# Wheel-and-flipper bomb disposal robot

**Who it is for**
- Police bomb squads that must inspect, grip and carry off a suspect object while the operator stays far away.
- We are a start-up. Five robots must reach two squads within nine months; after that we sell 40 a year.

**What it must do**
- Carry 5 kg at 1,400 mm straight ahead of the arm's first lifting joint.
- Grip objects up to 150 mm wide, and keep hold if power fails.
- Drive at 3 km/h on level ground.
- Climb stairs of 35 degrees with step edges up to 320 mm apart.
- Work for two hours on one battery. A gloved user changes it without tools.

**Size and mass**
- Ready for transport: at most 1,800 mm long, 700 mm wide and 1,100 mm high, to suit the squads' vans.
- 85 kg with battery.
- Can be hoisted by a four-leg sling under a spreader.

**Surroundings and safety**
- Rain and dust: IP54.
- A stop button on the robot works without software.
- If the radio link is lost, the robot stops and the arm holds its pose.

**What it must fit**
- 24 V supply, to match the squads' chargers.
- The existing operator station: 2.4 GHz mesh radio, and a tether whose eight-way socket mounts by an M16 thread.

**Cost**
- At most €45,000 for parts and labour at 40 a year.
- Little money and time for tooling before the first five.

---

## What the brief asks of the structure

My mass budget comes to 97.5 kg, already above the 85 kg asked. I size everything for 97.5 kg plus the 5 kg payload, about 1,005 N.

- **Arm stretched level:** the payload hangs 1.55 m from the shoulder. It asks 5 × 9.81 × 1.55 = 76 N m, and the arm's own 14 kg adds about 110.
- **Stairs:** 1,005 × sin 35° = 577 N of thrust.
- **Standing on the flipper tips:** each pair carries half the weight at 0.51 m, 256 N m.
- **Resting on one wheel:** 1,005 N on one axle end.

## A long arm on a short robot

With the arm stretched ahead, the centre of mass lies about 240 mm ahead of the hull's middle. The front wheels stand at 207 mm, so on its tyres the robot would tip.

| Question | Choice | Alternative, and why it loses |
|---|---|---|
| Stability at full reach | Flippers laid flat as outriggers | A 690 mm wheelbase gives 100 mm of margin, but with these flippers the robot is 1,874 mm long |
| Flipper drive | One actuator and cross shaft per pair | Four actuators add two 3.1 kg units. Each flipper needs 128 N m, so a 100 N m unit would still need gears |
| Arm gears | Coaxial strain wave gears | A worm puts its motor beside the wheel, and 0.2° of backlash moves the fingertips 5 mm |

Lowered 14.4°, the flippers' lower runs lie flat. The tip idlers then stand 1,401 mm apart, and the tyres hang 59 mm clear. This matters because tyre and track share an axle, but the track runs at only 109.5/150 of the tyre's surface speed.

Each flat run is 361 mm between idler centres, longer than the 320 mm between step edges, so each flipper always has an edge under it.

## Driving two axles and four flippers

One 400 W gear motor a side drives the nearer axle by chain, and a second chain couples the other axle. The 49 N m a side gives 2 × 49/0.1095 = 895 N at the tracks, against 577 N. At 390°/s, the 300 mm tyres run at 3.7 km/h.

The axles are 25 mm 42CrMo4. With the whole weight on one wheel, the track sprocket's keyseat sees 1,005 N × 93 mm/1,252 mm³ = 75 MPa.

For the flippers, 100 N m × 66/19 gives 347 N m a pair, against 256. With the arm stretched ahead, the front tips carry about two thirds of the weight, and 675 N × 0.494 m = 333 N m leaves only 4%, before gear losses and on an estimated centre of mass. Whether the flippers can lift the robot in that pose has to be measured; if they can't, the arm must be drawn in first. A slip clutch lets go at 117 × 66/19 = 406 N m, so a fall doesn't load the gear further. Each cross shaft has its own encoder, which keeps the angle after a slip.

## Six joints from one layout

All six arm joints stack the same parts in four sizes: crossed roller bearing, strain wave gear, frameless motor, brake and encoder round a hollow tube. One layout saves drawings and set-ups, which serves cost and the first delivery.

| Joint | Needed, N m | Rated, N m | Gear's average limit, N m |
|---|---|---|---|
| Shoulder | 186 | 240 | 281 |
| Elbow | 74 | 78 | 140 |
| Forearm roll, wrist | 17 | 19 | 51 |
| Gripper roll, load 100 mm off centre | 5 | 8 | 14 |
| Turret | small on level ground | 78 | 140 |

The shoulder's motor gives 2.2 × 160 × 0.7 = 246 N m. At the same efficiency the elbow's gives 0.7 × 160 × 0.7 = 78 N m, little more than the 74 it needs. The turret bearing carries the arm's tilting moment, about 197 N m. Two of its six M5 screws lie on the tilting axis, so the other four carry 197/(4 × 0.0127) = 3.9 kN each. The bearing's own rating must be checked against 2 × 197/0.065 = 6.1 kN.

The upper arm is a 75 × 40 × 3 tube, at 152 N m/8,700 mm³ = 17 MPa. Upper arm and forearm lie side by side, so one can fold past the other.

## A grip that stays shut

A small gear motor turns an M8 screw, whose nut swings both fingers. The thread climbs 3.2°, and a friction of 0.1 holds up to 5.7°, so it locks itself and no brake is needed. With 1,700 N at the nut, the weakest place is fully shut: 850 × 11.2/74 = 129 N a pad. At a friction of 0.5, two pads hold 129 N, against the payload's 49 N.

## Materials and processes at 40 a year

Castings would need patterns before the first five robots. I cut, mill and turn from stock, and pay for one form tool, the track's mould.

| Pieces | Material | Process, and what it asks |
|---|---|---|
| Hull sides, flipper arms | 7075-T6 | Milled; round pocket corners |
| Motor walls, deck, shelf | 6061-T6 | Laser; bearing seats bored afterwards |
| Belly pan, deck boxes | 5052-H32 | Laser and folded; boxes welded; inside bends of 4 and 2 mm |
| Turret, elbow and wrist housings | 6061-T6 | Milled; open sides for the cutter |
| Joint hubs | 7075-T6 | Turned; seats share an axis |
| Axles, flipper gears | 42CrMo4 | Turned; gears hobbed and hardened |
| Domed covers | PA12 | Powder printed; 2.5 mm walls, no tool |
| Tracks | Natural rubber on aramid cord and glass-fibre rods | Moulded; noses hold the cord |
| Track rails | Acetal | Milled |
| Grip nut, grip screw | Phosphor bronze, stainless 304 | Milled, turned |

Motors, reducers, bearings, chains, tyres, servo drives, camera modules, computer and radio are bought.

## Power, cables and the stop line

A 24 V, 40 Ah pack holds 960 Wh. At an assumed mean of 300 W, that is 3.2 hours. It slides in from the rear behind a door with two hand screws.

One hybrid cable carries power, stop line and CAN through the hollow joints; cameras have their own Ethernet pairs. A slip ring serves the endless gripper roll.

The stop button cuts the contactor's coil, the arm brakes' supply and the drives' torque enable directly. The main board cuts the same line when the link fails. Radio and cameras stay on.

## Building and opening it

1. Motors and clutches go on the walls, and the walls into the pan.
2. Two cross ties go through the walls; cross shafts and pinions follow.
3. The sides, with their axles, slide onto the ties, which align all four plates before the pan's screws are tightened. Chains, deck, flippers and wheels follow.
4. The boxes and turret go on, then the arm from shoulder to gripper, with the cable threaded through each joint.

The belly pan opens the drives. One screw frees a wheel, and six free the forearm.

## Check against the brief

- **5 kg at 1,400 mm:** to be tested, since the elbow's 78 N m leaves little to spare over 74 at an assumed efficiency, and the turret bearing's rating must be confirmed; reach is 1,570 mm to the fingertips and 1,548 mm to the load, with flippers flat.
- **150 mm grip:** met, 169 mm. **Hold without power:** met by the self-locking thread.
- **3 km/h:** met by gearing, 3.7 km/h.
- **Stairs:** thrust and run length suffice; climbing is to be tested.
- **Two hours:** to be tested.
- **Battery without tools:** met by the two hand screws; handling with gloves is to be tested.
- **Transport size:** met; at most 1,598 mm long at any flipper angle, 624 wide, about 970 high with the arm folded and the robot on its tyres.
- **85 kg:** missed by about 12.5 kg, to be confirmed by weighing. Unless the squads accept 97.5 kg, hull plates, flippers and wheels must be made that much lighter before release. How thin their skins, ribs and walls can be under the loads above has to be worked out, and whether that saves enough is still to be shown; the model has the heavier pieces.
- **Hoisting:** not shown. With all four legs taut, the front pair of eyes carries 58 kg and is rated 100 kg at 45°, but a stiff robot can hang from two diagonal eyes, with 97.5 kg on that pair. Larger eyes, or a spreader that keeps the slings upright, must give more margin.
- **IP54:** lip seals, gaskets and sealed seams are provided; to be tested.
- **Stop and lost link:** provided in the circuit; to be tested.
- **24 V, radio and tether:** voltage, waveband and eight-way socket are as asked, and the rear panel has a 16.2 mm hole for the M16 socket. The squads must still confirm that the pack suits their chargers, and radio and pin layout their station.
- **€45,000:** not costed; parts and labour have to be priced before release. Paired flippers, one joint layout and stock-cut pieces serve it.
- **Five robots in nine months:** to be proven; only the track needs a mould.

Trade-offs I accept:

- Left and right flippers move together.
- At full reach sideways, the tracks' 404 mm stance has almost no margin, about 160 N m against 165; saving 12.5 kg would take 12.5 × 9.81 × 0.202 = 25 N m off the latter, and it would tip. The robot must then stand on its tyres. The main board must block any move that leaves the arm stretched sideways on the tracks or ahead on the tyres, or that would tip the robot on a slope. It is to read the encoders of arm and flippers and the computer's inertial sensor, and allow a move only if the robot stands both with 5 kg in the gripper and with none, since an arm held uphill steadies it less when empty. This lock isn't in the model yet; before release, it must be programmed and pass a tilt test with 5 kg and with none.
- Above a slope of about 23°, the turret can't swing a fully stretched arm.
- Over the elbow's last 17°, its camera must be panned aside.
- Changing a track means removing wheel, circlip and tensioner lid.

design.py (build123d, millimetres) builds the pieces and their assembly, and ends with product, the parts list, where each made piece names the folder of its shop programs. Its other words: bodies: what moves as one, the first standing still; joins: how the copies of a body hold; joints: a tree, each at 0 in the pose drawn; stops: copies that meet at the end of a range; loops: pins that close a linkage; couples: gears, screws, belts and cables; rolls: how it runs on the floor; cables: drawn only; order: each copy with the way it comes from, and how far; show: about six seconds of the product at work; along: threaded on before the wire is fixed; yearly: how many are made in a year; spec: the ratings, loads, sizes and flows of such a product; drives: what moves each axis; tools: tool points with their payload. Part 1 of 6:

FILE: design.py
"""Bomb disposal robot with four wheels, four tracked flippers and a six-axis arm. The front points to -x."""
import math
from collections import defaultdict
from contextlib import contextmanager
from types import SimpleNamespace as Sizes

from build123d import *


# Screws: pitch, clearance hole, head
PITCH = {2: 0.4, 2.5: 0.45, 3: 0.5, 4: 0.7, 5: 0.8, 6: 1, 8: 1.25, 10: 1.5}
CLEARANCE = {2: 2.4, 2.5: 2.9, 3: 3.4, 4: 4.5, 5: 5.5, 6: 6.6, 8: 9}
HEAD = {2: 3.8, 2.5: 4.5, 3: 5.5, 4: 7, 5: 8.5, 6: 10, 8: 13, 10: 16}
SUNK_HEAD = 2.24  # ISO 10642, in diameters
LEAD_IN = 0.5
PRESS = 0.03  # on the diameter
SLIP = 0.04
BEARING_FIT = 0.01  # k5
KEYS = {5: (5, 3, 2.3), 6: (6, 3.5, 2.8), 8: (7, 4, 3.3)}  # DIN 6885: height, depth in the shaft, depth in the hub

# Wheels
TYRE_D, TYRE_W, TYRE_Y = 300, 104, 260
TYRE_LUGS, LUG_HIGH, LUG_WIDE = 18, 10, 15
BEAD_D, BEAD_GRIP = 101.6, 1.1  # 4 inch rim; the tyre is stretched onto it
RIM_D, RIM_W, RIM_WALL = 117, 74, 3
WHEEL_PCD, WHEEL_PILOT, WHEEL_BOSS, WHEEL_FLANGE, WHEEL_BORE = 64, 42, 44, 78, 35  # the bore clears the lugs of circlip DIN 471 25
VALVE_AT, VALVE_D, VALVE_SLOT, TYRE_WALL = 31, 8, 11, 6
AXLE_Z = TYRE_D / 2

# Travel drive
CHAIN_PITCH, CHAIN_ROLLER = 9.525, 6.35  # ISO 606 06B-1
AXLE_TEETH, MOTOR_TEETH, LONG_LINKS, SHORT_LINKS = 27, 15, 114, 58
WHEELBASE, SHORT_CHAIN = 413.5, 174  # each is short of its chain, which leaves slack to close the link
AXLE_X = WHEELBASE / 2
MOTOR_X = AXLE_X - SHORT_CHAIN
SHORT_CHAIN_Y, LONG_CHAIN_Y, SET_SCREW_AT, PLATE_HALF = 69, 91, 6, 4.1
SPROCKET_HUBS = {MOTOR_TEETH: (32, 28), AXLE_TEETH: (40, 22)}  # diameter, length over all
ROLLER, ROLLER_SLOT = (10, 32, 9), 12  # track roller LR200 on an M10 screw; T-slot nut DIN 508
SHORT_ROLLER, SHORT_SLOT, LONG_ROLLER, LONG_SLOT = (MOTOR_X + 48, 21.5), (0, 12), (3, -39.5), (-16, 6)  # the slots span 6 and 5 mm of chain
KEY_HOLE = 32  # in the hull's side, between the tracks: a key reaches the coupling roller's screw all along its slot
TRAVEL_D, TRAVEL_LONG, TRAVEL_PILOT, TRAVEL_PCD, TRAVEL_SHAFT = 60, 165, 38, 50, 16
AXLE_D, AXLE_END, AXLE_FROM, AXLE_TO, AXLE_COLLAR = 25, 20, 46, 284, 28
AXLE_BEARINGS, SLEEVE_END, WALL_BEARING = (132, 142, 149), 161, (20, 47, 14)  # inboard faces of three 6805; a 6204 in the motor wall
CHAIN_KEY, TRACK_KEY, WHEEL_KEY = (AXLE_D, 8, 40, 88.5), (AXLE_D, 8, 36, 185), (AXLE_END, 6, 36, 264)  # shaft, width, length, middle

# Hull
HULL_X, HULL_Y, HULL_TOP, HULL_BOTTOM, HULL_CHAMFER = 292, 138, 83, -81, 30  # heights from the axles
SIDE_T, SIDE_SKIN, SIDE_RIB, SCREW_BOSS = 16, 3, 6, 10
PAN_T, PAN_BEND, DECK_T, DECK_END = 2, 4, 4, 322
DECK_Z = AXLE_Z + HULL_TOP + DECK_T
WALL_Y, WALL_T, WALL_RIB, WALL_CORNER = 53, 8, 7, (225, 25)  # its upper corners are cut away
TIES, TIE_D, TIE_DEPTH = ((-165, -66), (165, -66)), 12, 10  # they line up walls and sides
SIDE_SCREWS_X, END_SCREWS_Z, WALL_SCREWS_X, WALL_SCREWS_Z = (-245, -150, -50, 50, 150, 245), (-25, 60), (-145, -45, 45, 145), (-35, -10, 15)
EYE_THREAD, EYE_SHANK, EYE_COLLAR, REAR_EYE_X = 8, 20, 20, 268
NOSE_LAMP, NOSE_LAMP_Z = (120, 28, 6), 208

# Flipper drive
MODULE, GEAR_TEETH, PINION_TEETH = 2, 66, 19
CROSS_X = AXLE_X - MODULE * (GEAR_TEETH + PINION_TEETH) / 2
GEAR_Y, GEAR_W, GEAR_WEB, GEAR_RIM = 100, 18, 4, 117
CROSS_HEX, CROSS_BEARING, PINION_HUB, PINION_HUB_Y = 17, (15, 42, 13), 30, 87  # across the flats; 6302
LIFT_D, LIFT_LONG, LIFT_FLANGE, LIFT_PCD, LIFT_BORE = 90, 109, (114, 9), 102, 27  # the flippers' actuator, size 25
LIFT_OUTPUT, LIFT_OUTPUT_PCD, LIFT_FACE = 85, 77, 12
LINING, CLUTCH_PLATE, CLUTCH_SPRING, CLUTCH_SPRING_FITTED = (44, 68, 2), 3, (31, 63, 2.5, 4.25), 3.25  # DIN 2093 B 63: bore, outside, thickness, free height
CLUTCH_D, CLUTCH_ROOF, CLUTCH_LUG, CLUTCH_PILOT = 88, 4.5, (41, 10), 10
CLUTCH_SHIM = (28, 40, 0.5)  # DIN 988; 0.1 to 0.9 thick, picked at assembly to set the slip torque
LIFT_ENCODER, LIFT_ENCODER_EARS = (40, 7), 48
SLEEVE_SPIGOT, SLEEVE_PCD, SLEEVE_DOWEL = 42, 51.5, (5, 40)

# Flippers: x along the flipper, y toward its upper run
TRACK_Y, FRONT_ANGLE, REAR_ANGLE = 175, 26.5, 19.5
TIP, KNEE = (510, 0), (160, -90)
IDLER_D, IDLER_W, IDLER_RIM, IDLER_HOLE, IDLER_PCD, IDLER_BOSS = 134, 54, 5, 30, 82, 26
IDLER_BEARING, IDLER_BEARING_FLANGE, IDLER_SPAN, IDLER_HOUSING, IDLER_PRESS = (20, 32, 7), 35, 26, 38, 0.05  # F6804
TRACK_BLOCKS, TRACK_W, BLOCK_HIGH, BLOCK_LONG = 53, 54, 15, 17
BAND_T, BAND_W, COG_D, COG_W, GUIDE_W = 6, 20, 11, 15, 43
CORD, CORD_NOSE, ROD_D, ROD_AT, ROD_LONG = (1.5, 16), 2, 6, 8, 56
SPROCKET_TEETH, SPROCKET_CORD, SPROCKET_W, SPROCKET_HUB = 23, 109.5, 16, (42, 36)
GUIDE_RING, GUIDE_RING_PCD = (178, 212, 2), 188
IDLER_CORD = IDLER_D / 2 - BAND_T / 2
FRAME_T, FRAME_EDGE, FRAME_BOSS = 12, 45, 28
ARM_Y, ARM_ROOT_T, ARM_ROOT_D, ARM_W, ARM_BLOCK, ARM_END = 145, 15, 76, 42, 116, 208
TONGUE_W, CAM_X, CAM_D, CAM_THROW, CAM_JOURNAL, LOCK_X, ARM_LID_T, CLAMP_GAP = 26, 150, 25, 3.5, 17, 188, 4, 0.3
STRUT_X, STRUT_W, STRUT_FORK, STRUT_PINS, FRAME_TOP = 252, 30, 24, ((248, 2), (282, 6)), 20
RAIL_W, RAIL_HIGH, RAIL_SLOT = 28, 15.7, 4
LOWER_RAIL, LOWER_RAIL_SCREWS = (70, 315), (105, 195, 285)
UPPER_RAIL, UPPER_RAIL_SCREWS = (-205, 160), (-8, 8)

# Deck boxes
CASE_Y, CASE_T, CASE_BEND, CASE_RIM, PANEL_T = 110, 1.5, 2, 26, 3
BATTERY_CASE, BATTERY_PILLAR = (-72, DECK_END), 75
SHELF_Y, SHELF_T = 120, 3
SHELF_Z = DECK_Z + BATTERY_PILLAR + CASE_T + SHELF_T
ELECTRONICS_CASE, ELECTRONICS_PILLAR = (-30, 320), 65
LID_Z = SHELF_Z + ELECTRONICS_PILLAR + CASE_T
LID_T, RIB_HIGH, RIB_W, RIBS_Y = 2.5, 6, 5, (-75, -58, -20, 20, 58, 75)
PILLARS = [(x, y) for x in (-15, 145, 305) for y in (-94, 94)]
LID_BOSSES, LID_BOSS_D = [(x, math.copysign(39, y)) for x, y in PILLARS], 10
LUG_X, LUG, FRONT_LUGS_Y = 135, (30, 9, 10), (-85, 85)
PANEL_LUGS_Y = (-50, 50)
BATTERY, BATTERY_X, GROOVE_PLAY, GROOVE_MOUTH, GROOVE_SHORT = (250, 166, 70), 185, 0.5, (12, 2.5), 15
BATTERY_SOCKET, BATTERY_PIN, BATTERY_PINS_Y, BATTERY_PINS_Z = (24, 60, 30), (6, 14), (-9, 9), 18
BATTERY_RAIL, BATTERY_RAIL_AT, BATTERY_RAIL_SCREWS, BATTERY_TONGUE = (138, 12, 8), (222, 83.5), (-56, 56), (4, 3)
DOOR_T, DOOR_POST, DOOR_PAD, DOOR_SCREW = 3, (25, 16), (40, 96, 20), 14
GASKET_W, GASKET_T, DOOR_GAP = 7, 3, 2
DUCT, DUCT_D, GROMMET_BORE = (4, 0), 45, 36  # cable way from the shelf into the hull
PANEL_Z, PANEL_HOLE, PANEL_NUT_T, STOP_Y, SWITCH_Y, TETHER_Y = 340, 16.2, 3, 62, 18, -50
COMPUTER, COMPUTER_AT = (110, 76, 30), (225, -40)
SERVO_DRIVE, SERVO_DRIVES_AT = (44, 62, 24), [(x, y) for x in (86, 138) for y in (-46, 46)]
DRIVE_PLUS, DRIVE_MINUS, DRIVE_MOTOR, DRIVE_BUS = (-12, 20), (0, 24), (8, -20), ((-14, -6), (14, 4))  # terminals on its top, y outward
FUSE_BLOCK, FUSE_BLOCK_AT, FUSE_COVER, BUS_BAR, BUS_BAR_AT = (72, 34, 16), (32, 66), (20, 34), (72, 12, 16), (43, -66)  # both lie along y
WAYS, WAY_PITCH, POST, TURRET_BOARD_AT = 6, 12, (8, 3), (5, -62)
CONTACTOR, CONTACTOR_AT, CHOPPER, CHOPPER_AT, RESISTOR, RESISTOR_AT = (38, 44, 42), (12, 62), (36, 44, 20), (-50, 0), (66, 27, 26), (0, -62)  # on the deck, ahead of the battery
MAIN_BOARD, MAIN_BOARD_AT, MAIN_BOARD_HOLES = (100, 76), (225, 48), (92, 68)
DRIVER_BOARD, DRIVER_HOLES, BOARD_T, BOARD_LIFT = (56, 30), 49, 1.6, 5
BUS_PLUGS, MOTOR_PLUG, AUX_PLUG = ((-15, -10), (15, -10)), (-8, 10), (14, 10)  # on a driver board
MAIN_PLUGS = {"switch": (42, -24), "drive rail": (42, -8), "arm": (42, 16), "turret": (22, 31), "coil": (8, -31), "stop": (20, -31), "computer": (-16, 31), "drives": (2, 31)}

# Turret base and bulkhead
TURRET_X, TURRET_Z = -212, 374
BASE_TOP, BASE_WALL, BASE_ROOF = 280, 4, 6
BASE_OUTLINE = [(-290, -72), (-215, -124), (-79, -124), (-79, 124), (-215, 124), (-290, 72)]
BASE_SCREWS = [(x, s * y) for x, y in ((-281, 62), (-200, 114), (-150, 116), (-90, 113)) for s in (-1, 1)]
PEDESTAL_D, PEDESTAL_NECK, PEDESTAL_FOOT, PEDESTAL_CONE, PEDESTAL_PCD, PEDESTAL_ROOM = 152, 102, 18, 55, 138, 120
BULKHEAD_X, BULKHEAD_TOP, BULKHEAD_SCREWS_Y = (-104, -79), 361, (-70, 70)
HANDLE_T, HANDLE_SCREWS = 6, [(-100, 292 + 19 * k) for k in range(4)]
EYES, GUSSET = [(-182, s * 86) for s in (-1, 1)], (18, 5)
STRIP, STRIP_X, STRIP_HOLES, STRIP_PITCH = (14, 4), -88, 7, 11

# Arm joints. z runs from the output face into the housing.
PRESSER_GAP = 0.1  # between presser flange and hub, so that the screws squeeze the bearing's inner ring


def joint_sizes(**given):
    j = Sizes(**given)
    j.bearing_end = j.face + j.bearing[2]
    j.hub_z = j.face + PRESSER_GAP
    j.cup_z = j.bearing_end + j.shoulder
    j.spline_z = j.cup_z + j.cup
    j.plate_z = j.spline_z + j.spline_w
    j.motor_z = j.plate_z + j.plate
    j.stack_z = j.motor_z + j.coil + 1
    j.wall_z = j.stack_z + j.stack + j.coil + 1.5
    j.brake_z = j.wall_z + 7.5
    j.encoder_z = j.brake_z + j.brake
    j.end = j.encoder_z + 5
    j.lead = max(j.brake_d / 2 + 2.5, j.stator / 2 - 3)
    return j


BIG = dict(shaft=17, shaft_bearing=(17, 26, 5), tube=12, tube_bearing=(12, 18, 4), face=7, shoulder=5, spigot=20, ratio=160, plate=8, foot=5, spline_count=12, count=8, start=0, dowelled=True)
SMALL = dict(shaft=12, shaft_bearing=(12, 21, 5), tube=8, tube_bearing=(8, 12, 3.5), face=6, screw=3, count=6, start=30, dowelled=False)
JOINT_32 = joint_sizes(size=32, spline=110, spline_w=14, spline_pcd=100, screw=5, teeth=81.3, room=85, cup=24, boss=(52, 26, 40, 7), cup_screw=8, bearing=(60, 90, 13), flange=68, seal=76,
                       ring=(108, 98, 4), output=(48, 6), stator=85, stack=23, coil=5, rotor=63, brake_d=71, brake_screw=4, brake=19, **BIG)
JOINT_25 = joint_sizes(size=25, spline=85, spline_w=10, spline_pcd=75, screw=4, teeth=63.5, room=68, cup=22, boss=(40, 20, 30, 5), cup_screw=6, bearing=(50, 80, 13), flange=58, seal=66,
                       ring=(96, 87, 3), output=(36, 5), stator=60, stack=16, coil=4.5, rotor=42, brake_d=56, brake_screw=3, brake=14, **BIG)
JOINT_17 = joint_sizes(size=17, spline=60, spline_w=6.5, spline_pcd=54, spline_count=12, teeth=43.2, room=48, cup=18.5, boss=(27, 11, 19, 4), cup_screw=5, bearing=(35, 60, 10), flange=43, seal=51,
                       ring=(75, 66.5, 3), output=(27, 4), stator=43, stack=14, coil=3.5, rotor=27, brake_d=39, brake_screw=2.5, brake=12, plate=7, foot=5, spigot=14, ratio=120, shoulder=4, **SMALL)
JOINT_14 = joint_sizes(size=14, spline=50, spline_w=6, spline_pcd=44, spline_count=6, teeth=35.6, room=38, cup=15.5, boss=(23, 11, 17, 3), cup_screw=3, bearing=(25, 41, 8), flange=31, seal=39,
                       ring=(65, 56.5, 3), output=(19, 3), stator=35, stack=8, coil=3, rotor=21, brake_d=34, brake_screw=2, brake=10, plate=6, foot=3.5, spigot=11, ratio=100, shoulder=3, **SMALL)
SEAL_W, SMALL_SEAL_W, SEAL_LIP, SEAL_GRIP, RING_GAP = 4, 3, 0.6, 0.2, 0.15  # the lip and the rim are drawn free, into shaft and seat
SPIGOT_HIGH, PILOT_HIGH, FLANGE_DOWEL, WAVE_HUB, BRAKE_FLAT, LEAD_NOTCH = 2, 1.5, (24, 7), 8, 0.5, (4.4, 10)
CABLE_TUBE_WALL, TUBE_PLAY, ENCODER_PLATE, SPRING_ROOM, SPRING_SET = 0.5, 0.03, 1.5, 0.6, 0.3
SLIP_RING, SLIP_STUB, SLIP_SUNK, ANCHOR_T = (6.5, 15), (3, 4), 2, 1.5
NOSE_FLANGE = 14

# Turret: x rearward and y upward from the shoulder axis, z toward the near side
SHOULDER_X, SHOULDER_Z = -272, 435
BARREL_R, TURRET_W, TURRET_TOP, TURRET_REAR, TURRET_FLOOR = SHOULDER_Z - TURRET_Z, 126, 97, 176, 8
SLOPE = ((8, 60), (45, TURRET_TOP))
TURRET_AXIS = TURRET_X - SHOULDER_X
SHOULDER_FACE = -TURRET_W / 2 - JOINT_32.face
TURRET_WEB = SHOULDER_FACE + JOINT_32.spline_z
TURRET_ROOM = [(27, TURRET_FLOOR - BARREL_R), (162, TURRET_FLOOR - BARREL_R), (162, 80), (48, 80), (27, 46)]
COVER_R, COVER_W, COVER_TOP, COVER_REAR, PRINT_WALL = 58, 47, 86, 168, 2.5
COVER_POSTS, COVER_SEAM, COVER_LIP = ((76, 68), (150, 68), (150, -40)), 12, 9
COVER_SLOPE, COVER_VENT_Z, VENT_BOSS = ((26, COVER_R), (38, COVER_TOP)), 83, 4
TURRET_LID_SCREWS = ((62, -54), (170, -54), (170, 90), (62, 90))
FLOOD_LAMP, BUFFER_D, BUFFER_LONG, BUFFER_ANGLES, BUFFER_Z = (42, 82, 4), 16, 54, (114, 137), -10
ANTENNA_AT, MAST_D, MAST, WHIP_D, WHIP_LONG = (175, 98), 10, (-38, 180), 14, 148
RADIO, RADIO_AT, SHOULDER_BOARD_AT = (64, 46, 18), (114, 30), (100, -24)
SWITCH, SWITCH_LIFT, TERMINALS, TERMINALS_AT = (64, 46, 14), 20, (24, 14, 14), (146, -17)
TURRET_CAMERA_X, TURRET_SEAM = 130, 6

# Upper arm: x along it, y downward, z toward the far side
UPPER_ANGLE, ELBOW = 21, (685, -18)
ROOT_R, ROOT_W, ROOT_END, COLLAR = 55, 56, 108, 15
UPPER_TUBE, UPPER_SECTION, TUBE_WALL, TENON, TENON_PLAY = (165, 560), (40, 75), 3, 50, 0.2
TENON_SCREWS, TENON_BORES, TENON_BORE = (14, 36), (20, 55), 22
ACCESSORY_RAIL, ACCESSORY_Z, ACCESSORY_SCREWS = (48, 3), 28, [228 + 108 * k for k in range(4)]
BLOCK_HALF, BLOCK_R, BLOCK_Z, BLOCK_FLOOR, ELBOW_FACE = 31, 48, (-4, 72), 6.5, 26
TENON_FLANGE, TENON_RIM, TENON_FLANGE_Y, TENON_FLANGE_Z = 6, 2, 25.5, (4, 24, 44, 64)
ROOT_LID_SCREWS = ((-49, 0), (30, 49), (30, -49), (102, 47), (102, -47))
BLOCK_LID_SCREWS = ((581, 25), (581, -25), (660, 25), (685, -60), (727, -18))
LID_SHEET = 1.5

# Forearm: x toward the wrist, y upward, z toward the far side
FOREARM_ANGLE, FOREARM, ELBOW_OUTPUT = 16.5, 587, 77
ELBOW_R, ELBOW_NEAR, ELBOW_FAR, ELBOW_SHOULDER = 46, -39, 41, 118
ROLL_FACE, ROLL_FLANGE_D, ROLL_FLANGE_T = 183, 85, 12
ADAPTER_T, ADAPTER_SPIGOT, ADAPTER_BORE, ADAPTER_PCD = 6, 40, 35, 60
ELBOW_ROOM, ELBOW_ROOM_FLOOR, ELBOW_STEP = (49, 86, 32), 34, 7
ELBOW_DOME, ELBOW_DOME_HIGH = (-36, 88, 36), 26
ELBOW_COVER_SCREWS = [(x, y) for x in (44, 94) for y in (-41, 41)]
ELBOW_CAMERA_X, ELBOW_BOARDS_X = 62, (44, 67.5)
NECK_PLUGS_X, NECK_PLUG_ANGLES = (126, 139, 152), (50, 72)
FOREARM_SECTION, PRONG, KNUCKLE, KNUCKLE_TENON, KNUCKLE_LID = (60, 30), 36, 120, 40, 170
KNUCKLE_STEP, KNUCKLE_FACE, KNUCKLE_FLOOR = 66, 7, 6
PRONG_SCREWS = [(x, y) for x in (10, 26) for y in (-22.5, 22.5)]
KNUCKLE_SCREWS = [(-KNUCKLE - x, y) for x in (10, 30) for y in (-18, 18)]
KNUCKLE_LID_SCREWS = [(x, y) for x in (-34, -112) for y in (-24.5, 24.5)]

# Hand: x toward the fingertips, y upward, z toward the far side
HAND_ANGLE, WRIST_AXIS = -3, -6
WRIST_REAR, WRIST_FRONT, WRIST_HIGH, WRIST_W, WRIST_CORNER = -52, 98, 75, 68, 28
WRIST_FACE = -WRIST_W / 2 - JOINT_17.face
WRIST_ROOM, WRIST_LOBE, WRIST_LEDGE = (WRIST_AXIS + 30, 86, 20.5), (53, 75, 32), 29.5
SERVICE_LID, SERVICE_WINDOW = (47, 81, -18, 18), 20
WRIST_COVER_HIGH, WRIST_DOME_HIGH = 21, 47
WRIST_COVER_SCREWS = ((92.5, 32.5), (92.5, -32.5), (-41, 14), (-41, -14))
WRIST_BOARDS_X = (48.5, 79.5)
CAMERA_RAIL, CAMERA_RAIL_SCREWS, SADDLE_HALF, WRIST_CAMERA_FRONT = (34, 92, 24, 9), (46, 84), 18, 116
GRIP_FACE = WRIST_FRONT + NOSE_FLANGE + JOINT_14.face
GRIP_BACK, GRIP_SLAB, GRIP_BASE, GRIP_HALF = 127, 136, 146, 27
CHEEK_Z, CHEEK_T, PALM = 14.6, 5, (187, 199, 12)
OUTER_PIVOT, INNER_PIVOT, LINK, LINK_W, LINK_T, LINK_Z, PIN_D = (142, 42), (167, 24), 75, 11, 4, 10.3, 5
CRANK, CRANK_ANGLE, CRANK_PIN = 15, -122.5, 4
LINK_POSE, LINK_OPEN = 13, 75
FINGER_W, PAD_Y, PAD_T, PAD_X = 20, -9, 3, (-24, 52)
PAD_HOLES, PAD_HOLE, FINGER_HOLES, FINGER_HOLE = (-12, 14, 40), 6, ((-12, 10), (13, -1)), 4
NUT_LONG, NUT_HIGH, NUT_WING, GRIP_SCREW = 14, 32, 6, 8
GRIP_TEETH, GRIP_GEAR_W, GRIP_MOTOR_D, GRIP_MOTOR_X, GRIP_BLOCK = 32, 6, 22, (139, 188), (158, -53)
GRIP_SCREWS = [(y, z) for y in (-22, 22) for z in (-7, 7)]
GRIP_LEAD, GRIP_SHAFT, GRIP_FLAT, GLUE_GAP, THRUST_BEARING = (20, -40), 6, 2.5, 0.12, (6, 14, 5)
GRIP_COLLAR, GRIP_COUNTERBORE, GLAND, GLAND_THREAD, GRIP_CABLE = 12, 5, (11, 11), (8, 6), 3.4

# Cameras: z up from the base's underside, the lens toward -x
CAMERA, CAMERA_CORNER, CAMERA_ROOM, CAMERA_LONG, WRIST_CAMERA_LONG, BEZEL_T, LENS_D = 58, 8, 47, 72, 84, 6, 36
BEZEL_SCREW, MODULE_GRIP, LEAD_GROOVE = 23.5, 0.4, (9, 6)
PAN_BASE, PAN_ROOF, PAN_SCREWS = (88, 58, 35), 4, [(x, y) for x in (-38, 38) for y in (-23, 23)]
ACTUATOR_D, ACTUATOR_LONG, ACTUATOR_OUTPUT, ACTUATOR_BORE, ACTUATOR_PCD, OUTPUT_PCD = 44, 22, 26, 9, 36, 18
O_RING, O_RING_SEAT = (26, 1.5), (28.5, 2)  # round each actuator's output
NECK_D, NECK_HIGH, NECK_FLAT, NECK_SCREWS_Z = 48, 26, 19, 54
BRACKET, BRACKET_BOTTOM, TILT_Z, LENS_AHEAD = (56, 100, 37), 45, 117, 28

X, Y, Z = Vector(1, 0, 0), Vector(0, 1, 0), Vector(0, 0, 1)
DOWN = (Align.CENTER, Align.CENTER, Align.MAX)
CUT = Mode.SUBTRACT


# ---------------------------------------------------------------- places and features

def polar(r, degrees, centre=(0, 0)):
    return centre[0] + r * math.cos(math.radians(degrees)), centre[1] + r * math.sin(math.radians(degrees))


def at(point, way=Z):
    """A place whose z points along way: out of a hole, or toward a screw's head."""
    return Location(Plane(origin=point, z_dir=way))


def spots(points, z, way=Z):
    return [at((x, y, z), way) for x, y in points]


def circle(pcd, count, z, way=Z, start=0, centre=(0, 0)):
    return spots([polar(pcd / 2, start + 360 * k / count, centre) for k in range(count)], z, way)


def grid(long, wide, centre=(0, 0)):
    return [(centre[0] + i * long / 2, centre[1] + k * wide / 2) for i in (-1, 1) for k in (-1, 1)]


def raised(places, by):
    return [p * Pos(0, 0, by) for p in places]


def turned_over(places, by=0):
    return [p * Pos(0, 0, by) * Rot(180, 0, 0) for p in places]


def within(frame, places):
    return [frame * p for p in places]


def outline(points, radius=0):
    """A polygon; a point's third value, or else radius, rounds its corner."""
    twice_area = sum(a[0] * b[1] - a[1] * b[0] for a, b in zip(points, points[1:] + points[:1]))
    with BuildSketch() as sketch:
        Polygon(*[p[:2] for p in points][::1 if twice_area > 0 else -1], align=None)
        for p in points:
            if r := p[2] if len(p) > 2 else radius:
                fillet(sketch.vertices().sort_by_distance((p[0], p[1], 0))[0], r)
    return sketch.sketch


def oblong(x0, x1, y0, y1, radius=0):
    return outline([(x0, y0), (x1, y0), (x1, y1), (x0, y1)], radius)


def round_face(d, centre=(0, 0)):
    with BuildSketch() as sketch:
        with Locations(centre):
            Circle(d / 2)
    return sketch.sketch


def slot(a, b, wide):
    with BuildSketch() as sketch:
        SlotCenterPoint(((a[0] + b[0]) / 2, (a[1] + b[1]) / 2), b, wide)
    return sketch.sketch


def blended(sketch, radius):
    """The sketch with all its sharp corners rounded."""
    face = sketch.face()
    sharp = []
    for corner in face.vertices():
        ways = [e.tangent_at(Vector(corner)) for e in face.edges() if any((Vector(v) - Vector(corner)).length < 1e-5 for v in e.vertices())]
        if len(ways) == 2 and abs(ways[0].dot(ways[1])) < 0.995:
            sharp.append(corner)
    return Sketch() + face.fillet_2d(radius, sharp)


def eased(sketch, radius):
    """The sketch as a round cutter leaves it: a pocket with a positive radius, an outside with a negative one."""
    return offset(offset(sketch, -radius, mode=Mode.PRIVATE), radius, mode=Mode.PRIVATE)


def bays(face, webs, radius):
    """What is left of a face between its bosses and ribs, with round corners."""
    cores = offset(face, -radius, mode=Mode.PRIVATE) - [offset(web, radius, mode=Mode.PRIVATE) for web in webs]
    return Sketch() + [offset(core, radius, mode=Mode.PRIVATE) for core in cores.faces() if core.area > 2 * radius ** 2]


def hexagon(flats, corner=30):
    with BuildSketch() as sketch:  # corner: its angle from +x
        RegularPolygon(flats / 2, 6, major_radius=False, rotation=corner)
    return sketch.sketch


def layer(sketch, z0, z1, mode=Mode.ADD, plane=Plane.XY):
    """Extrudes the sketch from z0 to z1 above the plane."""
    extrude(plane.offset(z0) * sketch, amount=z1 - z0, dir=plane.z_dir, mode=mode)


def disc(d, z0, z1, mode=Mode.ADD, centre=(0, 0), plane=Plane.XY):
    layer(round_face(d, centre), z0, z1, mode, plane)


def spun(points, mode=Mode.ADD, frame=Pos()):
    """Revolves a half section of (diameter, z) points about z; a point's third value chamfers its corner."""
    corners = []
    for before, p, after in zip(points[-1:] + points, points, points[1:] + points[:1]):
        here = Vector(p[0] / 2, 0, p[1])
        corners += [here + (Vector(q[0] / 2, 0, q[1]) - here).normalized() * p[2] for q in (before, after)] if len(p) > 2 else [here]
    revolve(frame * Face(Wire.make_polygon(corners)), Axis.Z.located(frame), mode=mode)


def drill(places, d, depth):
    with Locations(*places):
        Cylinder(d / 2, depth, align=DOWN, mode=CUT)


def tap(places, size, depth):
    """Blind threads of that depth, with the core hole and drill point under them."""
    core, bottom = size - PITCH[size], -depth - 2 * PITCH[size]
    core = round(core, 1) if size != 2.5 else core
    with BuildPart(mode=Mode.PRIVATE) as hole:
        spun([(0, 0), (size, 0), (size, -depth), (core, -depth), (core, bottom), (0, bottom - 0.3 * core)])
    with Locations(*places):
        add(hole.part, mode=CUT)


def clear(places, size, depth, counterbore=0):
    drill(places, CLEARANCE[size], depth)
    if counterbore:
        drill(places, math.ceil(2 * HEAD[size] + 0.6) / 2, counterbore)


def countersink(places, size, depth):
    drill(places, CLEARANCE[size], depth)
    with Locations(*places):
        Cone(size / 2, SUNK_HEAD * size / 2, (SUNK_HEAD - 1) * size / 2, align=DOWN, mode=CUT)


def seat(d, z, depth, frame=Pos()):
    """A bore with a lead-in, from the face at z; depth runs along +z, or along -z if it is negative."""
    lead = math.copysign(LEAD_IN, depth)
    spun([(0, z), (d + 2 * LEAD_IN, z), (d, z + lead), (d, z + depth), (0, z + depth)], CUT, frame)


def keyway(bore, wide, z0, z1):
    """DIN 6885 hub keyway toward +x."""
    layer(oblong(0, bore / 2 + KEYS[wide][2], -wide / 2, wide / 2), z0, z1, CUT)


def flatted(shaft, flat):
    """The bore, with room for glue, for a shaft whose flat lies that far toward +x."""
    return round_face(shaft + GLUE_GAP) & oblong(-shaft, flat + GLUE_GAP / 2, -shaft, shaft)


def key_floor(shaft, wide):
    return shaft / 2 - KEYS[wide][1]


def keyseat(shaft, wide, long, z):
    """DIN 6885 shaft keyseat toward +x."""
    layer(slot((0, z - (long - wide) / 2), (0, z + (long - wide) / 2), wide), key_floor(shaft, wide), shaft, CUT, Plane.YZ)


def gear_face(module, teeth, backlash):
    """Involute teeth of 20 degrees, one of them centred on +x."""
    r, pressure = module * teeth / 2, math.radians(20)
    base, root, tip = r * math.cos(pressure), r - 1.25 * module, r + module
    involute = lambda a: math.tan(a) - a
    half = lambda at_r: math.degrees((math.pi * module / 2 - backlash) / (2 * r) + involute(pressure) - involute(math.acos(min(base / at_r, 1))))
    start = max(base, root + 0.3 * module)
    foot = half(start) + math.degrees(0.2 * module / root)
    flank = [(root - 0.1 * module, foot), (root + 0.2 * module, half(start)), (start, half(start)), ((start + tip) / 2, half((start + tip) / 2)), (tip, half(tip))]
    rising, falling = ([polar(at_r, s * a) for at_r, a in flank] for s in (-1, 1))
    with BuildSketch() as tooth:
        with BuildLine():
            Polyline(*rising[2::-1], *falling[:3])
            ThreePointArc(*rising[2:])
            ThreePointArc(*falling[2:])
            ThreePointArc(rising[-1], (tip, 0), falling[-1])
        make_face()
    with BuildSketch() as face:
        Circle(root)
        with PolarLocations(0, teeth):
            add(tooth.sketch)
    return face.sketch


ALONG_X = Plane.YZ  # sketches on it read (y, z)
ALONG_Y = Plane.ZX  # sketches on it read (z, x)


# ---------------------------------------------------------------- standard parts

def make_screw(kind, size, length):
    head = HEAD[size]
    with BuildPart() as screw:
        tip = [(0, -length), (size, -length, 0.12 * size)]
        if kind == "Cap":
            top = size
            spun(tip + [(size, 0), (head, 0), (head, top, 0.08 * size), (0, top)])
        elif kind == "Button":
            top, rim = 0.55 * size, (1.9 if size < 6 else 1.75) * size
            spun(tip + [(size, 0), (rim, 0), (rim, 0.15 * top), (1.55 * size, 0.62 * top), (0.8 * size, top), (0, top)])
        elif kind == "Countersunk":
            top = 0
            spun(tip + [(size, -(SUNK_HEAD - 1) * size / 2), (SUNK_HEAD * size, 0), (0, 0)])
        elif kind == "Set":
            top = 0
            spun(tip + [(size, 0), (0, 0)])
        with BuildSketch(Plane.XY.offset(top)):
            RegularPolygon({"Cap": 0.4, "Set": 0.25}.get(kind, 0.31) * size, 6, major_radius=False)
        extrude(amount=-0.45 * size, mode=CUT)
    return screw.part


def make_tapping_screw(d, length):
    head, top = round(1.9 * d, 1), round(0.83 * d, 1)
    with BuildPart() as screw:
        spun([(0, -length), (0.2 * d, -length), (d, 0.8 * d - length), (d, 0), (head, 0), (head, 0.58 * top), (1.25 * d, top), (0, top)])
        for long, wide in ((d, d / 4), (d / 4, d)):
            layer(oblong(-long / 2, long / 2, -wide / 2, wide / 2), top / 2, top, CUT)
    return screw.part


def make_lock_nut():
    with BuildPart() as nut:  # ISO 10511 M3
        with BuildSketch():
            RegularPolygon(5.5 / 2, 6, major_radius=False)
        extrude(amount=2.4)
        spun([(0, 2.4), (5.2, 2.4), (5.2, 4, 0.4), (0, 4)])
        disc(3, 0, 4, CUT)
    return nut.part


def make_ring(bore, outside, wide):
    with BuildPart() as ring:
        disc(outside, 0, wide)
        disc(bore, 0, wide, CUT)
    return ring.part


def make_dowel(d, long):
    with BuildPart() as pin:
        spun([(0, 0), (d, 0, 0.1 * d), (d, long, 0.1 * d), (0, long)])
    return pin.part


def make_inner_ring(bore, outside, wide):
    return make_ring(bore, bore + 0.32 * (outside - bore), wide)


def make_outer_ring(bore, outside, wide, flange=0):
    inside = bore + 0.32 * (outside - bore) + 0.1
    with BuildPart() as ring:
        spun([(inside, 0), (outside, 0, 0.3), (outside, wide, 0.3), (inside, wide)])
        if flange:
            spun([(inside, wide - 1.5), (flange, wide - 1.5), (flange, wide), (inside, wide)])
    return ring.part


def make_roller_inner_ring(bore, outside, wide):
    track, roller = (bore + outside) / 2 - 1, 0.25 * wide
    with BuildPart() as ring:  # the rollers or balls are drawn as one ridge
        spun([(bore, 0, LEAD_IN), (track, 0), (track, wide / 2 - roller), (track + 2 * roller, wide / 2), (track, wide / 2 + roller), (track, wide), (bore, wide, LEAD_IN)])
    return ring.part


def make_roller_outer_ring(bore, outside, wide):
    track, roller = (bore + outside) / 2 - 0.5, 0.25 * wide
    with BuildPart() as ring:
        spun([(track, 0), (outside, 0, LEAD_IN), (outside, wide, LEAD_IN), (track, wide), (track, wide / 2 + roller), (track + 2 * roller, wide / 2), (track, wide / 2 - roller)])
    return ring.part


CIRCLIPS = {20: (19, 1.2), 25: (23.9, 1.2)}  # DIN 471: groove, thickness
CIRCLIP_SHAPES = {20: (2.6, 4, 3.6), 25: (3, 4.4, 4.2)}  # width at the back, height of the lugs, gap between them


def clip_groove(shaft, z, way=1, fit=0):
    """The groove's corners along way, for a circlip that bears on a face at z; its far flank carries the load."""
    groove, thick = CIRCLIPS[shaft]
    return [(shaft + fit, z - 0.1 * way), (groove, z - 0.1 * way), (groove, z + thick * way), (shaft + fit, z + thick * way)]


def make_circlip(shaft):
    (groove, thick), (back, lug, gap) = CIRCLIPS[shaft], CIRCLIP_SHAPES[shaft]
    with BuildPart() as clip:
        layer(round_face(groove + 1.5 * back, (-back / 4, 0)), 0, thick)
        layer(round_face(groove + 2 * lug) & oblong(0, shaft, -gap / 2 - 4, gap / 2 + 4), 0, thick)
        layer(round_face(groove) + oblong(0, shaft, -gap / 2, gap / 2), 0, thick, CUT)
        drill(spots([((groove + lug) / 2 - 0.6, s * (gap / 2 + 2)) for s in (-1, 1)], thick), 2, thick)
    return clip.part


def make_key(wide, long):
    with BuildPart() as key:  # it lies along z and rises toward +x
        layer(slot((0, (wide - long) / 2), (0, (long - wide) / 2), wide), 0, KEYS[wide][0], plane=ALONG_X)
    return key.part


def make_standoff(size, long, stud=0):
    with BuildPart() as standoff:
        with BuildSketch():
            RegularPolygon({2.5: 5, 3: 5.5, 4: 8}[size] / 2, 6, major_radius=False)
        extrude(amount=long)
        drill([at((0, 0, long))], size, min(long - 0.8, 14))
        if stud:
            disc(size, -stud, 0)
        else:
            drill([at((0, 0, 0), -Z)], size, 14)
    return standoff.part


def unit_screws(size, z=0):
    return spots(grid(size[0] - 10, size[1] + 7), z)


def make_unit(size, fins=0):
    """An electronic unit in a case on a foot plate."""
    long, wide, high = size
    with BuildPart() as unit:
        layer(oblong(-long / 2, long / 2, -wide / 2 - 7, wide / 2 + 7, 2), 0, 3)
        layer(oblong(-long / 2, long / 2, -wide / 2, wide / 2, 3), 3, high)
        clear(unit_screws(size, 3), 3, 3)
        for k in range(fins):
            x = (k - (fins - 1) / 2) * long / (fins + 1)
            layer(oblong(x - 1.5, x + 1.5, -wide / 2, wide / 2), high - 3, high, CUT)
    return unit.part


# ---------------------------------------------------------------- hull; one side: x along it, y up from the axles, z outward

HULL_PROFILE = [(-HULL_X, HULL_TOP), (-HULL_X, HULL_BOTTOM + HULL_CHAMFER), (HULL_CHAMFER - HULL_X, HULL_BOTTOM), (HULL_X - HULL_CHAMFER, HULL_BOTTOM), (HULL_X, HULL_BOTTOM + HULL_CHAMFER), (HULL_X, HULL_TOP)]
SIDES = [Pos(0, 0, AXLE_Z) * Rot(0, 0, turn) * Rot(90, 0, 0) for turn in (0, 180)]  # left, right
SIDE_MIDDLE = HULL_Y - SIDE_T / 2
SIDE_TOP = [at((x, HULL_TOP, SIDE_MIDDLE), Y) for x in SIDE_SCREWS_X]
SIDE_UNDER = [at((x, HULL_BOTTOM, SIDE_MIDDLE), -Y) for x in SIDE_SCREWS_X] + [at((s * HULL_X, y, SIDE_MIDDLE), X * s) for s in (-1, 1) for y in END_SCREWS_Z]
WALL_TOP = [at((x, HULL_TOP, WALL_Y + WALL_T / 2), Y) for x in WALL_SCREWS_X[1:3]]
WALL_UNDER = [at((x, HULL_BOTTOM, WALL_Y + WALL_T / 2), -Y) for x in WALL_SCREWS_X] + [at((s * HULL_X, y, WALL_Y + WALL_T / 2), X * s) for s in (-1, 1) for y in WALL_SCREWS_Z]
SIDE_EYES = [at((s * REAR_EYE_X, HULL_TOP, SIDE_MIDDLE), Y) for s in (-1, 1)]  # one at each end, so that both sides are alike
REAR_EYES = [(REAR_EYE_X, s * SIDE_MIDDLE) for s in (-1, 1)]
KEY_HOLE_AT = (LONG_ROLLER[0], LONG_ROLLER[1] + sum(LONG_SLOT) / 2)
TIE_END = HULL_Y - SIDE_T + TIE_DEPTH
NOSE_LAMP_AT = Location(Plane((-HULL_X - PAN_T, 0, NOSE_LAMP_Z), x_dir=Y, z_dir=-X))
NOSE_LAMP_SCREWS = spots([(s * (NOSE_LAMP[0] / 2 - 6), 0) for s in (-1, 1)], 0)


def both_sides(places):
    return [side * p for side in SIDES for p in places]


def ring_screws(j, z, way=-Z):
    return circle(j.ring[1], 8, z, way, 22.5)


def edge_bosses(places, wide, deep):
    """Round the threads in a plate's edge."""
    return [slot(tuple(p.position)[:2], tuple((p * Pos(0, 0, wide / 2 - deep)).position)[:2], wide) for p in places]


def make_hull_side():
    j, inside = JOINT_32, HULL_Y - SIDE_T
    webs = edge_bosses(SIDE_TOP + SIDE_UNDER, SCREW_BOSS, 14) + edge_bosses(SIDE_EYES, 2 * EYE_THREAD, 40) + [round_face(TIE_D + 10, tie) for tie in TIES]
    for s in (-1, 1):
        axle, (near, inner, outer) = (s * AXLE_X, 0), (s * x for x in SIDE_SCREWS_X[3:])
        ribs = [(axle, (x, y)) for x in (inner, outer) for y in (HULL_TOP, HULL_BOTTOM)] + [(axle, (s * HULL_X, y)) for y in END_SCREWS_Z] + [((near, HULL_TOP), (near, HULL_BOTTOM))]
        ribs += [((s * CROSS_X, 0), (near, y)) for y in (HULL_TOP, HULL_BOTTOM)]
        webs += [round_face(j.ring[0] + 2, axle), round_face(CROSS_BEARING[1] + 14, (s * CROSS_X, 0)), slot(axle, (s * CROSS_X, 0), 40), *[slot(a, b, SIDE_RIB) for a, b in ribs]]
    pockets = bays(offset(outline(HULL_PROFILE), -SIDE_RIB), webs, 4.5)
    with BuildPart() as side:
        layer(outline([(*p, 0 if p[1] == HULL_TOP else PAN_BEND) for p in HULL_PROFILE]), inside, HULL_Y)
        layer(pockets, inside, HULL_Y - SIDE_SKIN, CUT)
        for s in (-1, 1):
            axle, cross = Pos(s * AXLE_X, 0, 0), Pos(s * CROSS_X, 0, 0)
            seat(j.bearing[1], HULL_Y, -j.bearing[2], axle)
            disc(j.room, inside, HULL_Y, CUT, (s * AXLE_X, 0))
            tap(within(axle, ring_screws(j, HULL_Y, Z)), j.ring[2], 9)
            seat(CROSS_BEARING[1], inside, CROSS_BEARING[2], cross)
            disc(CROSS_BEARING[1] - 6, inside, inside + CROSS_BEARING[2] + 0.5, CUT, (s * CROSS_X, 0))
        disc(KEY_HOLE, inside, HULL_Y, CUT, KEY_HOLE_AT)
        drill(spots(TIES, inside, -Z), TIE_D + SLIP, TIE_DEPTH)
        countersink(spots(TIES, HULL_Y), 5, HULL_Y - TIE_END)
        tap(SIDE_TOP + SIDE_UNDER, 4, 9)
        tap(SIDE_EYES, EYE_THREAD, EYE_SHANK - DECK_T + 2)
    return side.part


def make_blanking_grommet():
    flange, lip = KEY_HOLE + 6, 2
    with BuildPart() as grommet:  # the panel reaches down from z = 0
        spun([(0, lip), (flange, lip, 1.2), (flange, 0), (KEY_HOLE, 0), (KEY_HOLE, -SIDE_SKIN), (flange, -SIDE_SKIN), (flange, -SIDE_SKIN - lip, 1.2), (KEY_HOLE - 6, -SIDE_SKIN - lip), (KEY_HOLE - 6, 0), (0, 0)])
    return grommet.part


TRAVEL_SCREWS = circle(TRAVEL_PCD, 4, WALL_Y + WALL_T, start=45, centre=(MOTOR_X, 0))
TENSIONERS = {"Drive": (SHORT_ROLLER, SHORT_SLOT, SHORT_CHAIN_Y), "Coupling": (LONG_ROLLER, LONG_SLOT, LONG_CHAIN_Y)}


def lift_screws(z):
    return circle(LIFT_PCD, 8, z, -Z, 22.5)


def lift_encoder_screws(z):
    return spots([(0, s * LIFT_ENCODER_EARS / 2) for s in (-1, 1)], z)


def make_motor_wall():
    (corner_x, corner_y), top = WALL_CORNER, WALL_Y + WALL_T
    profile = [(-corner_x, HULL_TOP), (-HULL_X, corner_y), *HULL_PROFILE[1:-1], (HULL_X, corner_y), (corner_x, HULL_TOP)]
    slots = [(x, y + down - 10, y + up + 10) for (x, y), (down, up), _ in TENSIONERS.values()]
    webs = edge_bosses(WALL_TOP + WALL_UNDER[:4], SCREW_BOSS, 14) + [round_face(TIE_D + 10, tie) for tie in TIES] + [oblong(x - 15, x + 15, y0 - 6, y1 + 6, 5) for x, y0, y1 in slots]
    webs += [round_face(d, (x, 0)) for d, x in ((LIFT_FLANGE[0], -CROSS_X), (TRAVEL_D + 16, -MOTOR_X), (TRAVEL_D + 4, MOTOR_X), (LIFT_ENCODER_EARS + 8, CROSS_X))]
    webs += [slot((MOTOR_X, 0), (AXLE_X, 0), 2 * WALL_RIB)]
    for s, tie in zip((-1, 1), TIES):
        axle, near = (s * AXLE_X, 0), s * WALL_SCREWS_X[2]
        ribs = [(axle, p) for p in ((s * HULL_X, WALL_SCREWS_Z[0]), (s * HULL_X, WALL_SCREWS_Z[-1]), (s * corner_x, HULL_TOP), (s * corner_x, HULL_BOTTOM), tie)]
        ribs += [((s * CROSS_X, HULL_TOP), (s * CROSS_X, HULL_BOTTOM))] + [((s * MOTOR_X, 0), (near, y)) for y in (HULL_TOP, HULL_BOTTOM)]
        webs += [round_face(WALL_BEARING[1] + 16, axle), slot((s * HULL_X, HULL_BOTTOM), (s * HULL_X, HULL_TOP), 28), *[slot(a, b, WALL_RIB) for a, b in ribs]]
    windows = bays(offset(outline(profile), -WALL_RIB), webs, 4)
    with BuildPart() as wall:  # a truss from one end of the pan to the other
        layer(outline(profile, PAN_BEND) - windows, WALL_Y, top)
        for x, y0, y1 in slots:
            layer(oblong(x - ROLLER_SLOT / 2, x + ROLLER_SLOT / 2, y0, y1, 0.5), WALL_Y, top, CUT)
        for d, x in ((LIFT_D, -CROSS_X), (TRAVEL_D + 3, -MOTOR_X), (TRAVEL_PILOT, MOTOR_X), (CROSS_HEX + 9, CROSS_X)):
            disc(d, WALL_Y, top, CUT, (x, 0))
        for s in (-1, 1):
            seat(WALL_BEARING[1], top, -WALL_T, Pos(s * AXLE_X, 0, 0))  # H7: the axle's floating bearing slides into it
        drill(spots(TIES, top), TIE_D + SLIP, WALL_T)
        countersink(TRAVEL_SCREWS, 5, WALL_T)
        drill(within(Pos(-CROSS_X, 0, 0), lift_screws(WALL_Y)), 5, WALL_T)
        drill(within(Pos(CROSS_X, 0, 0), lift_encoder_screws(top)), 3, WALL_T)
        tap(WALL_TOP + WALL_UNDER, 4, 9)
    return wall.part


def make_cross_tie():
    with BuildPart() as tie:
        spun([(0, -TIE_END), (TIE_D, -TIE_END, 1), (TIE_D, TIE_END, 1), (0, TIE_END)])
        tap([at((0, 0, s * TIE_END), Z * s) for s in (-1, 1)], 5, 12)
    return tie.part


def make_belly_pan():
    skew = PAN_T * math.tan(math.radians(22.5))
    outer = [(x + math.copysign(PAN_T if abs(x) == HULL_X else skew, x), y - {HULL_TOP: 0, HULL_BOTTOM: PAN_T}.get(y, skew)) for x, y in HULL_PROFILE]
    rounded = lambda points, r: [(*p, 0 if p[1] == HULL_TOP else r) for p in points]
    with BuildPart() as pan:
        layer(outline(rounded(outer, PAN_BEND + PAN_T) + rounded(HULL_PROFILE, PAN_BEND)[::-1]), -HULL_Y, HULL_Y, plane=Plane(SIDES[0]))
        clear(raised(both_sides(SIDE_UNDER + WALL_UNDER), PAN_T), 4, PAN_T)
        clear(within(NOSE_LAMP_AT, NOSE_LAMP_SCREWS), 3, PAN_T)
        drill([NOSE_LAMP_AT], 7, PAN_T)
    return pan.part

def make_lamp(size, holes):
    long, wide, thick = size
    with BuildPart() as lamp:
        layer(oblong(-long / 2, long / 2, -wide / 2, wide / 2, 6), 0, thick)
        chamfer(lamp.edges().group_by(Axis.Z)[-1], 1)
        countersink(raised(holes, thick), 3, thick)
    return lamp.part


DECK_UNDER = DECK_Z - DECK_T
LUGS = [Pos(LUG_X, s * (CASE_Y + 0.2 + LUG[1] / 2), 0) for s in (-1, 1)]
LUG_SCREWS = spots([(-10, 0), (10, 0)], 0)
PANEL_LUGS = [Pos(ELECTRONICS_CASE[1] - PANEL_T - 0.2 - LUG[1] / 2, y, 0) * Rot(0, 0, 90) for y in PANEL_LUGS_Y]  # behind the foot of the rear panel
SHELF_LUGS = LUGS + PANEL_LUGS + [Pos(ELECTRONICS_CASE[0] - 0.2 - LUG[1] / 2, y, 0) * Rot(0, 0, 90) for y in FRONT_LUGS_Y]
DECK_UNITS = [("Contactor", CONTACTOR, Pos(*CONTACTOR_AT, DECK_Z)), ("Brake chopper", CHOPPER, Pos(*CHOPPER_AT, DECK_Z)), ("Brake resistor", RESISTOR, Pos(*RESISTOR_AT, DECK_Z))]
BATTERY_SOCKET_AT = Pos(BATTERY_X - BATTERY[0] / 2 - BATTERY_SOCKET[0] / 2, 0, DECK_Z)
BATTERY_RAILS = [Pos(BATTERY_RAIL_AT[0], 0, DECK_Z) * Rot(0, 0, turn) * Pos(0, BATTERY_RAIL_AT[1]) for turn in (0, 180)]
BATTERY_RAIL_HOLES = spots([(x, BATTERY_RAIL[1] / 2 + 1) for x in BATTERY_RAIL_SCREWS], 0)


def make_deck():
    with BuildPart() as deck:
        layer(oblong(-HULL_X - PAN_T, DECK_END, -HULL_Y, HULL_Y, 3), DECK_UNDER, DECK_Z)
        for eye in REAR_EYES:
            disc(EYE_COLLAR + 1, DECK_UNDER, DECK_Z, centre=eye)
        clear(spots(REAR_EYES, DECK_Z), EYE_THREAD, DECK_T)
        drill([place * hole for _, size, place in DECK_UNITS for hole in unit_screws(size)], 3, DECK_T)
        layer(oblong(-268, -96, -48, 48, 20), DECK_UNDER, DECK_Z, CUT)  # under the turret
        disc(DUCT_D, DECK_UNDER, DECK_Z, CUT, DUCT)
        countersink(raised(both_sides(SIDE_TOP + WALL_TOP), DECK_T), 4, DECK_T)
        clear(spots(BASE_SCREWS, DECK_Z), 5, DECK_T)
        clear(spots(PILLARS, DECK_Z), 4, DECK_T)
        drill(within(BATTERY_SOCKET_AT, unit_screws(BATTERY_SOCKET)) + [rail * p for rail in BATTERY_RAILS for p in BATTERY_RAIL_HOLES], 3, DECK_T)
        drill([Pos(0, 0, DECK_Z) * lug * p for lug in LUGS for p in LUG_SCREWS], 3, DECK_T)
    return deck.part


# ---------------------------------------------------------------- travel drive

def make_travel_motor():
    with BuildPart() as motor:  # planetary gear, motor, brake and encoder behind the face at z = 0
        d = TRAVEL_D
        spun([(0, -TRAVEL_LONG), (d - 6, -TRAVEL_LONG, 2), (d - 6, -148), (d, -148, 1), (d, -58), (d - 2, -57), (d, -56), (d, 0, 1), (TRAVEL_PILOT - SLIP, 0), (TRAVEL_PILOT - SLIP, 3, LEAD_IN),
              (TRAVEL_SHAFT + 0.1, 3), (TRAVEL_SHAFT + 0.1, -25), (0, -25)])
        drill(circle(TRAVEL_PCD, 4, 0, start=45), 5, 12)
    return motor.part


SPROCKET_T = 5.3
MOTOR_KEY = (TRAVEL_SHAFT, 5, 28, SHORT_CHAIN_Y - WALL_Y + (SPROCKET_HUBS[MOTOR_TEETH][1] - SPROCKET_T) / 2)


def make_travel_shaft():
    with BuildPart() as shaft:
        spun([(0, -25), (TRAVEL_SHAFT, -25), (TRAVEL_SHAFT, 43, LEAD_IN), (0, 43)])
        keyseat(*MOTOR_KEY)
    return shaft.part


def pitch_radius(teeth):
    return CHAIN_PITCH / 2 / math.sin(math.pi / teeth)


def make_chain_sprocket(teeth, bore, key):
    r, (hub, long), t = pitch_radius(teeth), SPROCKET_HUBS[teeth], SPROCKET_T
    with BuildPart() as sprocket:  # a gap and the keyway point along +x, the hub along +z
        with BuildSketch(Plane.XY.offset(-t / 2)):
            Circle(r + 2.2)
            with PolarLocations(r, teeth):
                Circle(0.52 * CHAIN_ROLLER, mode=CUT)
                Polygon((-1.2, -3), (3, -4.5), (3, 4.5), (-1.2, 3), align=None, mode=CUT)
        extrude(amount=t)
        disc(hub, 0, long - t / 2)
        disc(bore, -t, long, CUT)
        keyway(bore, key, -t, long)
        drill([at((0, hub / 2, SET_SCREW_AT), Y)], 5, hub / 2)
    return sprocket.part


def loop_normals(wheels):
    """The outward direction of each straight of a belt that runs anticlockwise round wheels (centre, radius)."""
    pairs = zip(wheels, wheels[1:] + wheels[:1])
    return [math.degrees(math.atan2(b[1] - a[1], b[0] - a[0]) - math.acos((ra - rb) / math.dist(a, b))) for (a, ra), (b, rb) in pairs]


def loop_face(wheels, grow):
    normals = loop_normals(wheels)
    with BuildSketch() as face:
        with BuildLine():
            for k, (centre, r) in enumerate(wheels):
                CenterArc(centre, r + grow, normals[k - 1], (normals[k] - normals[k - 1]) % 360)
                ahead, r_ahead = wheels[(k + 1) % len(wheels)]
                Line(polar(r + grow, normals[k], centre), polar(r_ahead + grow, normals[k], ahead))
        make_face()
    return face.sketch


def loop_stretches(wheels):
    """The arcs and straights of such a belt in turn: length, the wheel's centre and radius, the outward direction at the start, and whether it is an arc."""
    normals, stretches = loop_normals(wheels), []
    for k, (centre, r) in enumerate(wheels):
        ahead, r_ahead = wheels[(k + 1) % len(wheels)]
        stretches.append((r * math.radians((normals[k] - normals[k - 1]) % 360), centre, r, normals[k - 1], True))
        stretches.append((math.dist(polar(r, normals[k], centre), polar(r_ahead, normals[k], ahead)), centre, r, normals[k], False))
    return stretches


def along_loop(stretches, shares, count, first=0):
    """Evenly spaced places on a belt, x pointing outward; shares are the lengths that its stretches count for."""
    places = []
    for k in range(count):
        s = (first + k * sum(shares) / count) % sum(shares)
        for share, (long, centre, r, normal, curved) in zip(shares, stretches):
            if 0 <= s < share:
                run = long * s / share
                places.append(Pos(*centre) * Rot(0, 0, normal + curved * math.degrees(run / r)) * Pos(r, 0 if curved else run))
            s -= share
    return places


def chain_wheels(roller, far_x, far_teeth):
    others = [(roller, ROLLER[1] / 2 + PLATE_HALF), ((far_x, 0), pitch_radius(far_teeth))]
    return [((AXLE_X, 0), pitch_radius(AXLE_TEETH)), *others[::1 if roller[1] > 0 else -1]]


CHAINS = {"Drive": (chain_wheels(SHORT_ROLLER, MOTOR_X, MOTOR_TEETH), SHORT_LINKS), "Coupling": (chain_wheels(LONG_ROLLER, -AXLE_X, AXLE_TEETH), LONG_LINKS)}


def chain_pins(wheels, links):
    """One pin lies on the +x side of the first sprocket. On an arc, the links are its chords."""
    stretches = loop_stretches(wheels)
    chord = lambda r: CHAIN_PITCH / 2 / r / math.asin(CHAIN_PITCH / 2 / r)
    shares = [long * (chord(r) if curved else 1) for long, _, r, _, curved in stretches]
    _, _, r, start, _ = stretches[0]
    return [tuple(p.position)[:2] for p in along_loop(stretches, shares, links, r * math.radians(-start % 360) * chord(r))]


def make_chain(wheels, links):
    with BuildPart() as chain:  # each row of plates is drawn as one band
        for s in (-1, 1):
            layer(loop_face(wheels, PLATE_HALF) - loop_face(wheels, -PLATE_HALF), s * 2.86, s * 5.4)
        with Locations(*chain_pins(wheels, links)):
            Cylinder(CHAIN_ROLLER / 2, 2 * 2.86)
    return chain.part


def make_roller_spacer(chain_y):
    bore, _, wide = ROLLER
    high = chain_y - wide / 2 - WALL_Y - WALL_T
    with BuildPart() as spacer:
        spun([(bore + 0.5, 0), (28, 0, LEAD_IN), (28, 2.5), (16, max(3, high - 4)), (16, high), (bore + 0.5, high)])
    return spacer.part


def make_drive_spacer():
    return make_roller_spacer(SHORT_CHAIN_Y)


def make_coupling_spacer():
    return make_roller_spacer(LONG_CHAIN_Y)


def make_roller_ring():
    bore, outside, wide = ROLLER
    inside = bore + 0.32 * (outside - bore) + 0.1
    with BuildPart() as ring:  # its seals lie back from the faces
        spun([(inside, 0.8), (24, 0.8), (24, 0), (outside, 0, 0.3), (outside, wide, 0.3), (24, wide), (24, wide - 0.8), (inside, wide - 0.8)])
    return ring.part


def make_slot_nut():
    with BuildPart() as nut:  # DIN 508 M10 x 12; its shoulders lie on z = 0
        layer(oblong(-9, 9, -9, 9), -7, 0)
        layer(oblong(-5.85, 5.85, -9, 9), 0, 7)
        disc(10, -7, 7, CUT)
    return nut.part


COLLAR_Y, TRACK_SPROCKET_Y = AXLE_BEARINGS[-1] + 7, TRACK_Y - SPROCKET_W / 2
SPROCKET_END = TRACK_SPROCKET_Y + SPROCKET_HUB[1]
AXLE_KEYS = (CHAIN_KEY, TRACK_KEY, WHEEL_KEY)
WALL_BEARING_Y = WALL_Y + (WALL_T - WALL_BEARING[2]) / 2


def make_axle():
    step, journal, shoulder = SPROCKET_END + 4, WALL_BEARING[0] + BEARING_FIT, WALL_BEARING_Y + WALL_BEARING[2]
    with BuildPart() as axle:  # the chain sprockets sit between the wall's bearing and the sleeve's
        spun([(0, AXLE_FROM), (journal, AXLE_FROM, 1), *clip_groove(WALL_BEARING[0], WALL_BEARING_Y, -1, BEARING_FIT)[::-1], (journal, shoulder), (AXLE_D, shoulder, LEAD_IN),
              *clip_groove(AXLE_D, AXLE_BEARINGS[0], -1)[::-1], (AXLE_D, COLLAR_Y), (AXLE_COLLAR, COLLAR_Y, 0.3), (AXLE_COLLAR, TRACK_SPROCKET_Y, LEAD_IN),
              (AXLE_D, TRACK_SPROCKET_Y), *clip_groove(AXLE_D, SPROCKET_END), (AXLE_D, step), (AXLE_END, step + 5), (AXLE_END, AXLE_TO - 0.5, 1), (0, AXLE_TO - 0.5)])
        tap([at((0, 0, AXLE_TO - 0.5))], 8, 18)
        for key in AXLE_KEYS:
            keyseat(*key)
    return axle.part


# ---------------------------------------------------------------- flipper drive

LIFT_REAR = LIFT_FACE - LIFT_LONG


def make_flipper_actuator():
    (flange, thick), bore, pilot, mouth = LIFT_FLANGE, LIFT_BORE + 5.1, LIFT_D - SLIP, LIFT_OUTPUT + 0.2
    with BuildPart() as case:  # gear, motor, brake and encoder lie behind the flange's face at z = 0
        spun([(mouth, 6), (pilot, 6, LEAD_IN), (pilot, 0), (flange, 0, LEAD_IN), (flange, -thick, 1), (LIFT_D, -thick), (LIFT_D, -46), (LIFT_D - 2, -47), (LIFT_D, -48), (LIFT_D, LIFT_REAR, 2),
              (bore, LIFT_REAR), (bore, -20), (66, -20), (66, -14), (bore, -14), (bore, 1), (mouth, 1)])
        clear(lift_screws(-thick), 5, thick)
    return case.part
